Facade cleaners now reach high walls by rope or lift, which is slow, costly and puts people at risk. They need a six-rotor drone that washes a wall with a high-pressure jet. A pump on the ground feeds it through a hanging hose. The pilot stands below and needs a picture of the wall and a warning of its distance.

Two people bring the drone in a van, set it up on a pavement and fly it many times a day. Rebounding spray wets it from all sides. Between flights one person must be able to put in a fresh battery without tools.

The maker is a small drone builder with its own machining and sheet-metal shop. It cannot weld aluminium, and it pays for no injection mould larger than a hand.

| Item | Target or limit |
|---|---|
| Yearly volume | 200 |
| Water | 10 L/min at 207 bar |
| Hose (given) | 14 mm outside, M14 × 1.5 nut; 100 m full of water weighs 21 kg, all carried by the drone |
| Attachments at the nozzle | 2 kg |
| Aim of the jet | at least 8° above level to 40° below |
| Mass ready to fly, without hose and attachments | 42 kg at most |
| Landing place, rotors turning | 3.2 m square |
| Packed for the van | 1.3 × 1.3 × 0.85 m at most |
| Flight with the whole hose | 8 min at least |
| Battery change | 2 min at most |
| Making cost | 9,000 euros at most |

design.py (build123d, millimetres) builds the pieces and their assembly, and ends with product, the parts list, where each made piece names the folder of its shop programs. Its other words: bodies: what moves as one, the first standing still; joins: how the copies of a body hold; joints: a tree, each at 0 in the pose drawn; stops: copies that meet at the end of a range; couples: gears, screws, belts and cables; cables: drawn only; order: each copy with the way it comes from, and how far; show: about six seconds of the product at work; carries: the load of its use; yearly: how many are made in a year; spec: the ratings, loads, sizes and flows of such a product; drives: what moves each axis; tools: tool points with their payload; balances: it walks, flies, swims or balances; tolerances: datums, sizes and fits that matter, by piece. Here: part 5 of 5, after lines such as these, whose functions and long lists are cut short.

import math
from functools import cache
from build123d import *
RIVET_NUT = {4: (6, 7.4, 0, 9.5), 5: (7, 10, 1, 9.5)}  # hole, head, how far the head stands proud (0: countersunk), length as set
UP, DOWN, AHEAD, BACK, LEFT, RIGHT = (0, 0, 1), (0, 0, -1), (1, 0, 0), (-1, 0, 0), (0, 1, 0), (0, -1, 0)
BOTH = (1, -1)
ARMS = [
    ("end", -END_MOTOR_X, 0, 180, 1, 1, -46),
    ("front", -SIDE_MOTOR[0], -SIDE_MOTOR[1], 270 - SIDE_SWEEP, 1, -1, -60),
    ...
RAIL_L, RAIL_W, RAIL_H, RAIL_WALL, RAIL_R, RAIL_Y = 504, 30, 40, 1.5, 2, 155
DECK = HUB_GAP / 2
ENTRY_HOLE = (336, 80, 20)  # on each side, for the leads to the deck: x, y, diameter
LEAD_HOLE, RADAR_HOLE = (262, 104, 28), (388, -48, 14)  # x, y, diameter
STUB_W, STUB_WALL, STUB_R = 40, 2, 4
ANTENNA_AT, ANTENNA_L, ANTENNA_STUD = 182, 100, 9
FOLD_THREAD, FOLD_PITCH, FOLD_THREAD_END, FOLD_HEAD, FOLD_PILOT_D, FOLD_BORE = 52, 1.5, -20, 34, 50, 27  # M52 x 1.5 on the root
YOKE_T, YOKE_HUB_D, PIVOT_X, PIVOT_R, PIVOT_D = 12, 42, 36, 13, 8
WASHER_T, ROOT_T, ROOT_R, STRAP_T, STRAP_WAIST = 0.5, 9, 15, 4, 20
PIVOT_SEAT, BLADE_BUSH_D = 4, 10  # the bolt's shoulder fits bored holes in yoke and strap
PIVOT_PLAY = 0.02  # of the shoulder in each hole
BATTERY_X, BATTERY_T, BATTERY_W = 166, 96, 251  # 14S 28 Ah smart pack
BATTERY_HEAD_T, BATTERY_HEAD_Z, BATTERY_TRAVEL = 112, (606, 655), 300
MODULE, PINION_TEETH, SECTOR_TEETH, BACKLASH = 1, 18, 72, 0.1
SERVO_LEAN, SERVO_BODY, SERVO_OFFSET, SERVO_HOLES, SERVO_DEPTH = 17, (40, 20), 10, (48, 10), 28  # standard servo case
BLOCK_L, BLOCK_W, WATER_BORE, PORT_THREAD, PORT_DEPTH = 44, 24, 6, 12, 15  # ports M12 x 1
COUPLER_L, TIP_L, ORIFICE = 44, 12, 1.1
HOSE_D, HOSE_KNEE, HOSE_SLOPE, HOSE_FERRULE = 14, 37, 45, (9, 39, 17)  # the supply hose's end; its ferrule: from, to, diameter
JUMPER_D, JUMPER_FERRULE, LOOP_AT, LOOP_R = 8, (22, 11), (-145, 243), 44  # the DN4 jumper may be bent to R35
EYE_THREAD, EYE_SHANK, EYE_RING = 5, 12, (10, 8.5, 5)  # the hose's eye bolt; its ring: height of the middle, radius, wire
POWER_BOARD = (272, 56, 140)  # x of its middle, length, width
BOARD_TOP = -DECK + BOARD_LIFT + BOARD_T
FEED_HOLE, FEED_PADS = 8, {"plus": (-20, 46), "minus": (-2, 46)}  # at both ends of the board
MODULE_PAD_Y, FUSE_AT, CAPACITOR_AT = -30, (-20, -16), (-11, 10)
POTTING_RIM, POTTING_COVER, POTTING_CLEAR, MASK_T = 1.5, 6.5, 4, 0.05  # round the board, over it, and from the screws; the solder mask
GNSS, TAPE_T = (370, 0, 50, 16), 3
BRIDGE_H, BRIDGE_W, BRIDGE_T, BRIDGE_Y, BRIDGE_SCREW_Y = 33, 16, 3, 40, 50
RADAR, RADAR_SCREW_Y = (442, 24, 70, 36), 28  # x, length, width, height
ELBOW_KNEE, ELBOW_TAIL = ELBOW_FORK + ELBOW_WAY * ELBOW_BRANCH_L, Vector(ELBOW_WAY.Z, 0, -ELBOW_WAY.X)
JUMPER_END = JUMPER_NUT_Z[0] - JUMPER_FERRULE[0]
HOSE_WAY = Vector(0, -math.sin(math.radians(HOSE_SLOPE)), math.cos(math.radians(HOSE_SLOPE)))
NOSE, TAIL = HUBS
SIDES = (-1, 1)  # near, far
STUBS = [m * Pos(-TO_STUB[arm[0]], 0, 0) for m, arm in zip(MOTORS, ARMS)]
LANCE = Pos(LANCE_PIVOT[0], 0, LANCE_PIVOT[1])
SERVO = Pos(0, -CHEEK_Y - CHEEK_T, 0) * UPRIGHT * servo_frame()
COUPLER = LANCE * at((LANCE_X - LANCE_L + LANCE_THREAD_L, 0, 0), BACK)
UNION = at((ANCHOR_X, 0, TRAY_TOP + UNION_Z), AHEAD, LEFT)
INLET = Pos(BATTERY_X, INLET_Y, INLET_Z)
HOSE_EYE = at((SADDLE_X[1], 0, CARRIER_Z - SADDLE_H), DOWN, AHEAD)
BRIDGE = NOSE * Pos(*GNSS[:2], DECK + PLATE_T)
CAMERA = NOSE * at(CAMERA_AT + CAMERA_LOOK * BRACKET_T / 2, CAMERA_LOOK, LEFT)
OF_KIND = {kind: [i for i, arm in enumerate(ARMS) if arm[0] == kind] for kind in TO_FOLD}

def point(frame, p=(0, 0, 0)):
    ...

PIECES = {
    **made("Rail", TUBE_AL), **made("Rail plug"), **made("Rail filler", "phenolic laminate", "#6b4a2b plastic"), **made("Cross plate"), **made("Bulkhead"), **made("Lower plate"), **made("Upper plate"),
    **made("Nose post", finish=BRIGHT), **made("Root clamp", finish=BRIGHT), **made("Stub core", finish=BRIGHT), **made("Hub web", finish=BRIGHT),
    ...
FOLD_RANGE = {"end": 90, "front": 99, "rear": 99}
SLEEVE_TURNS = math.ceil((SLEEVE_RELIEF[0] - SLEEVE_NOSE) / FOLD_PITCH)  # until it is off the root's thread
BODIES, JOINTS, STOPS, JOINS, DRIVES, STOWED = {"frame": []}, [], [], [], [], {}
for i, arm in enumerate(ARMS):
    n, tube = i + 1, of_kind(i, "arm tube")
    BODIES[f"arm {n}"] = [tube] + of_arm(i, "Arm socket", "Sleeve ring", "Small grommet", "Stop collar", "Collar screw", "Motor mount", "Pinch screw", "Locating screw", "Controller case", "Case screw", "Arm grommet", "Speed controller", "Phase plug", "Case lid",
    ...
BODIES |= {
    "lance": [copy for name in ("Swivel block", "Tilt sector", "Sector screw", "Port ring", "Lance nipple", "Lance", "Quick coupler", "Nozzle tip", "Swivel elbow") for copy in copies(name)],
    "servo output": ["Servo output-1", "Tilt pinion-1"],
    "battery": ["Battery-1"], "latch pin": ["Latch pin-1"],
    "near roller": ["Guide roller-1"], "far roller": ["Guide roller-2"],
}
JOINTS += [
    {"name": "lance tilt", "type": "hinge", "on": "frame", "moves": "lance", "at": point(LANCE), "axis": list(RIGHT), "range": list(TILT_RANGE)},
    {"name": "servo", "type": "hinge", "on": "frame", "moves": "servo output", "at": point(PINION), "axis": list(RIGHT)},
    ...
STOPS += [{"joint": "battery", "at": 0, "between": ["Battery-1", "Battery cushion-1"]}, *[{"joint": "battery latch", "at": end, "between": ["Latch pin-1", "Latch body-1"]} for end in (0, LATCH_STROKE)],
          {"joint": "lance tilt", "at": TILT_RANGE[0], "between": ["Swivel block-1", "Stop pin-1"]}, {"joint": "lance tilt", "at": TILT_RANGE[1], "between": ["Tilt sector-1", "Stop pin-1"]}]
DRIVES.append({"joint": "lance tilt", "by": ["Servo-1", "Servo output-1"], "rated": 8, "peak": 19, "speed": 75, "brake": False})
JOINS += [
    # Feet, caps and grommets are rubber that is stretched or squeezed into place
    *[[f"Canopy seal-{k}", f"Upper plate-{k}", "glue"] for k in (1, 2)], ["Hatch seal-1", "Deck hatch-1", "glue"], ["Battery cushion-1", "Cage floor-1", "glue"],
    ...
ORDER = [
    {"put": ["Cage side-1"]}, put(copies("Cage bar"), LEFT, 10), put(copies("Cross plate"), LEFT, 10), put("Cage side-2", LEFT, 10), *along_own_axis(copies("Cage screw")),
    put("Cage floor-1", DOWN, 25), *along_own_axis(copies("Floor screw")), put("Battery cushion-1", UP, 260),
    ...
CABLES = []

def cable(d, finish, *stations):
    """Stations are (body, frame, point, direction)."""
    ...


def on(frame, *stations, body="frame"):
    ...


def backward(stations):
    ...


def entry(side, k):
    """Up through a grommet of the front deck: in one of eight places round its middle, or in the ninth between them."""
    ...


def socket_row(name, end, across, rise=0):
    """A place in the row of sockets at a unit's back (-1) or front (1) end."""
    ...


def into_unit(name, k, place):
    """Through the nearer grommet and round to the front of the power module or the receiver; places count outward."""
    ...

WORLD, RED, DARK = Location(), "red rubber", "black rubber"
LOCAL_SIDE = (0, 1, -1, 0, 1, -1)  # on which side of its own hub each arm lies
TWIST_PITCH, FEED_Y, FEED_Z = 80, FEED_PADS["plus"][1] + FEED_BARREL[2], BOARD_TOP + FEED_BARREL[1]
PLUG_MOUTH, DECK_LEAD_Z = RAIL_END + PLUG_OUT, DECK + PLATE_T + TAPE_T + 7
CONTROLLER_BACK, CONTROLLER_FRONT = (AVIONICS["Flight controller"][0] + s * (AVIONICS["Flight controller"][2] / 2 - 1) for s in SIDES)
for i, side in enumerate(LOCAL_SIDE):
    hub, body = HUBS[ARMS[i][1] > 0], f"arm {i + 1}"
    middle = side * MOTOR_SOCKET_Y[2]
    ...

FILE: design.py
for s, colour, (pad_x, pad_y) in zip(SIDES, (RED, DARK), FEED_PADS.values()):
    pad = POWER_BOARD[0] + pad_x
    cable(12, DARK, *on(WORLD, ((BATTERY_X - 25 + 7 * s, 105, BATTERY_HEAD_Z[1] + 10), UP), ((BATTERY_X - 23 + 7 * s, 105, 712), UP), ((BATTERY_X - 18 + 6.5 * s, 150, 757), LEFT), body="battery"),
          *on(WORLD, ((BATTERY_X - 10 + 6.5 * s, 196, 700), (0.15, 0, -1))), *on(INLET, ((6.5 * s, 0, 52), DOWN)))
    cable(10, DARK, *on(INLET, ((-8 * s, 0, -14), DOWN), ((36, 4, -50 - 6 * s), AHEAD)), *on(TAIL, ((LEAD_HOLE[0] + 8 + 6 * s, 170, -82), (0.2, -0.8, 0.6)),
          ((LEAD_HOLE[0] + 5.2 * s, LEAD_HOLE[1], -DECK - 1), (0, -0.35, 1)), ((pad, FEED_Y, FEED_Z), RIGHT)))
    rear, front = (on(hub, ((pad, t * FEED_Y, FEED_Z), (0, t, 0)), ((318, t * 126, -4.1 * s), (0, t, 0)), ((PLUG_MOUTH + 4, t * RAIL_Y, -4.1 * s), BACK)) for hub, t in ((TAIL, -1), (NOSE, 1)))
    cable(8, colour, *rear, *backward(front))
    cable(2.5, colour, *on(NOSE, ((pad, MODULE_PAD_Y, BOARD_TOP), UP), ((pad, MODULE_PAD_Y, BOARD_TOP + POTTING_COVER), UP), ((297, -38 + 2 * s, 19), (1, -0.7, 0)), ((320 + 2 * s, -73, 12 + 2 * s), (0.8, -1, 0))),
          *into_unit("Power module", 3 - (s > 0), s > 0))
for s, name in zip(SIDES, ("Power module", "Receiver")):  # 5 V and the control link, to the flight controller
    cable(3, DARK, *on(NOSE, (socket_row(name, 1, s * 7), AHEAD), ((354, s * 98, DECK_LEAD_Z + 2), (0, -s, 0)), ((351, s * 46, DECK_LEAD_Z + 9), (0, -s, 0)), ((CONTROLLER_BACK, s * 28, DECK_LEAD_Z + 9), AHEAD)))
# 12 V, two cores of 0.5 mm2 each: round the back of the hatch to the receiver, and straight to the bus hub
cable(3, RED, *on(NOSE, (socket_row("Power module", -1, 0), BACK), ((263, -110, DECK_LEAD_Z), LEFT), *[((272, s * 80, DECK_LEAD_Z), LEFT) for s in SIDES], ((262, 110, DECK_LEAD_Z), LEFT), (socket_row("Receiver", -1, 0), AHEAD)))
cable(3, RED, *on(NOSE, (socket_row("Power module", 1, -10), AHEAD), (socket_row("Bus hub", -1, 0), AHEAD)))
cable(3, DARK, *on(NOSE, ((414, -130, DECK_LEAD_Z), AHEAD), ((434, -110, DECK_LEAD_Z), LEFT), ((440, -30, DECK_LEAD_Z), LEFT), ((CONTROLLER_FRONT, -14, DECK_LEAD_Z), BACK)))
cable(3, DARK, *on(BRIDGE, ((GNSS[2] / 2, 0, BRIDGE_H + 7), AHEAD)), *on(NOSE, ((428, 8, 53), DOWN), ((CONTROLLER_FRONT, 14, DECK_LEAD_Z), BACK)))
cable(3, DARK, *on(NOSE, ((RADAR[0] - RADAR[1] / 2, -28, -48), BACK), *[((*RADAR_HOLE[:2], z), UP) for z in (-DECK - 4, DECK + 3)], ((390, -70, DECK_LEAD_Z + 5), RIGHT), ((392, -108, DECK_LEAD_Z), RIGHT)))
for i in OF_KIND["front"]:  # antenna leads
    s = LOCAL_SIDE[i]
    cable(2, DARK, *on(STUBS[i], ((ANTENNA_AT, 0, ANTENNA_STUD - RIVET_NUT[5][2] - STUB_W / 2), UP), ((ANTENNA_AT - 6, 7, -5), (-0.8, 1, 0.6)), ((ANTENNA_AT - 30, 9, 5), BACK), ((4, 9, 5), BACK)),
          *on(NOSE, ((350, s * 46, 14), BACK), ((334 + 2 * s, 62, 11), LEFT)), *into_unit("Receiver", 4 - (s > 0), s > 0))
into_hub = lambda k: on(NOSE, ((LEAD_HOLE[0] + 4 * k, LEAD_HOLE[1], -60), UP), ((LEAD_HOLE[0] + 4 * k, LEAD_HOLE[1], -DECK), UP), ((290 + 3 * k, 82, -13), (1, -1, 0.1)), ((316, 76 + 4 * k, -5), (1, 0, 0.5)))
for k in (0, 1):  # the camera's video lead, and its 12 V
    cable(2.5, DARK, *on(CAMERA, ((0, 3 * k - 1.5, 0), DOWN), ((0, 3 * k - 1.5, -8), DOWN)), *on(NOSE, ((300 - 10 * k, 70, -112 - 9 * k), (-1, 0.6, 0))), *into_hub(k), *into_unit("Receiver", 2 - k, 2 + k))
# The servo's signal and its supply, two cores each; they leave its lower end, through the cheek's notch as it is put in
for k, end in enumerate(([*entry(1, 6), *on(NOSE, ((ENTRY_HOLE[0] + 2, 58, DECK_LEAD_Z + 4), RIGHT), ((CONTROLLER_BACK, 20, DECK_LEAD_Z), AHEAD))],
                         [*on(NOSE, ((330, 48, 6), (0, -1, 0.3)), ((328, 0, 18), RIGHT), ((340, -66, 10), (0.1, -1, 0))), *into_unit("Power module", 1, 2)])):
    cable(3, DARK, *on(SERVO, ((SERVO_OFFSET + SERVO_BODY[0] / 2, 0, -14 - 3 * k), AHEAD)),
          *on(WORLD, ((-227, 3 * k - 12, 219), BACK), ((-241, 3 * k - 6, 232), (-0.6, 0.4, 1)), ((-261, 3 * k + 14, 268), UP), ((-287, 3 * k + 14, 301), BACK), ((-358, 3 * k + 14, 301), BACK),
              ((-382, 3 * k + 13, 392), (0.1, -0.15, 1)), ((-303, 3 * k - 92, 476), (1, -0.3, 0.4))), *into_hub(-1 - k), *end)
# Water: the hose from the ground pump (only its end is drawn, simplified). Its mesh grip hangs in the eye; in flight it swings plumb and leaves a slack bight to the fitting
GRIP = (((27, 0, 111), (0.68, 0, -0.73)), ((50, 0, 88), (0.75, 0, -0.66)))
cable(HOSE_D, DARK, *on(UNION, (Vector(0, 0, HOSE_KNEE) + HOSE_WAY * HOSE_FERRULE[1], HOSE_WAY)), *on(WORLD, *GRIP))
cable(HOSE_D + 1, "blackened steel", *on(WORLD, *GRIP))
for s in BOTH:
    cable(2, "stainless steel", *on(HOSE_EYE, ((0, 0, EYE_RING[0] + 6.5), (0, s, 0)), ((1, s * 7, EYE_RING[0] + 16), (0.1, 0, 1))), *on(WORLD, ((GRIP[0][0][0], -s * HOSE_D / 2, GRIP[0][0][2]), (0.3, 0, -1))))
# The jumper, a DN4 thermoplastic hose for 280 bar, makes one full turn in the housing; tilting the lance down draws that in from R44 to about R38, and at 14 degrees up it lies on the tray and bends to about R35 below the elbow
in_loop = lambda degrees, y: ((LOOP_AT[0] + LOOP_R * math.cos(math.radians(degrees)), y, LOOP_AT[1] + LOOP_R * math.sin(math.radians(degrees))), (-math.sin(math.radians(degrees)), 0, math.cos(math.radians(degrees))))
cable(JUMPER_D, DARK, *on(LANCE * Pos(BLOCK_L / 2, 0, 0), (ELBOW_KNEE + ELBOW_TAIL * JUMPER_FERRULE[0], ELBOW_TAIL), body="lance"),
      *on(WORLD, in_loop(200, -4), in_loop(270, -14), in_loop(310, -15), in_loop(360, -6), in_loop(450, 11), in_loop(530, 10)), *on(UNION, ((0, 0, JUMPER_END), UP)))

SPIN, BLADES_ASIDE = 1080, 20  # the side arms' folded blades lie aslant, clear of each other
SHOW = [{"move": {"lance tilt": tilt, **{f"rotor {i + 1}": arm[5] * SPIN * (k + 1) for i, arm in enumerate(ARMS)}}, "seconds": 1.1, "steady": True} for k, tilt in enumerate((40, -8, 0))]
SHOW.append({"move": {f"sleeve {i + 1}.{motion}": SLEEVE_TURNS * each_turn for i in range(len(ARMS)) for motion, each_turn in (("turn", 360), ("slide", FOLD_PITCH))}, "seconds": 0.5})
SHOW.append({"move": STOWED | {f"rotor {i + 1}": arm[5] * SPIN * len(SHOW) + STOWED[f"rotor {i + 1}"] + BLADES_ASIDE * ((arm[2] < 0) - (arm[2] > 0)) for i, arm in enumerate(ARMS)}, "seconds": 1})
SHOW += [{"move": {f"fold {i + 1}": FOLD_RANGE[kind] for kind in kinds for i in OF_KIND[kind]}, "seconds": 1} for kinds in (["rear"], ["front", "end"])]

# The strap shares the blades' pull with the yoke, so neither hole may be a slot. Both pieces have their two holes bored in one set-up,
# each within a zone as wide as the bolt's play: any strap goes on any yoke.
TOLERANCES = {name: {"general": "ISO 2768-mK", "datums": [[PIVOT_X + PIVOT_R - 2, 0, face], [-PIVOT_X, 0, z]],
                     "features": [{"at": [s * PIVOT_X, 0, z], "d": PIVOT_D, "size": "H7", "position": PIVOT_PLAY} for s in BOTH]}
              for name, face, z in (("Propeller yoke", YOKE_T, YOKE_T - PIVOT_SEAT / 2), ("Propeller strap", 0, STRAP_T / 2))}

product = {
    "name": "Hose-fed facade-washing hexacopter",
    "yearly": 200,
    "pieces": PIECES, "bodies": BODIES, "joins": JOINS, "joints": JOINTS, "stops": STOPS, "drives": DRIVES, "order": ORDER, "cables": CABLES, "tolerances": TOLERANCES,
    "couples": [{"follows": "servo", "drive": "lance tilt", "ratio": -SECTOR_TEETH / PINION_TEETH, "between": ["Tilt pinion-1", "Tilt sector-1"]}],
    "tools": [{"on": "Nozzle tip-1", "at": point(COUPLER, (0, 0, COUPLER_L + TIP_L)), "payload_kg": 2},
              {"on": "Hose eye-1", "at": point(HOSE_EYE, (0, 0, EYE_RING[0] + EYE_RING[1])), "payload_kg": 21}],  # 100 m of hose, full of water
    "balances": True,  # it flies
    "carries": [{"on": ["Hose eye-1"], "newtons": 206}],
    "show": SHOW,
    "spec": {"grams": 27500 + 9500,  # empty, and the battery
             "volts": 51.8,
             # The valve and the unloader are at the ground pump; the aircraft's passage is always open
             "flows": [{"of": "water", "bar": 207, "in": point(LANCE * Pos(BLOCK_L / 2, 0, 0), ELBOW_KNEE + ELBOW_TAIL * (JUMPER_FERRULE[0] - 2)), "out": point(COUPLER, (0, 0, COUPLER_L + TIP_L - 1.5)), "bore": 1}]},
}
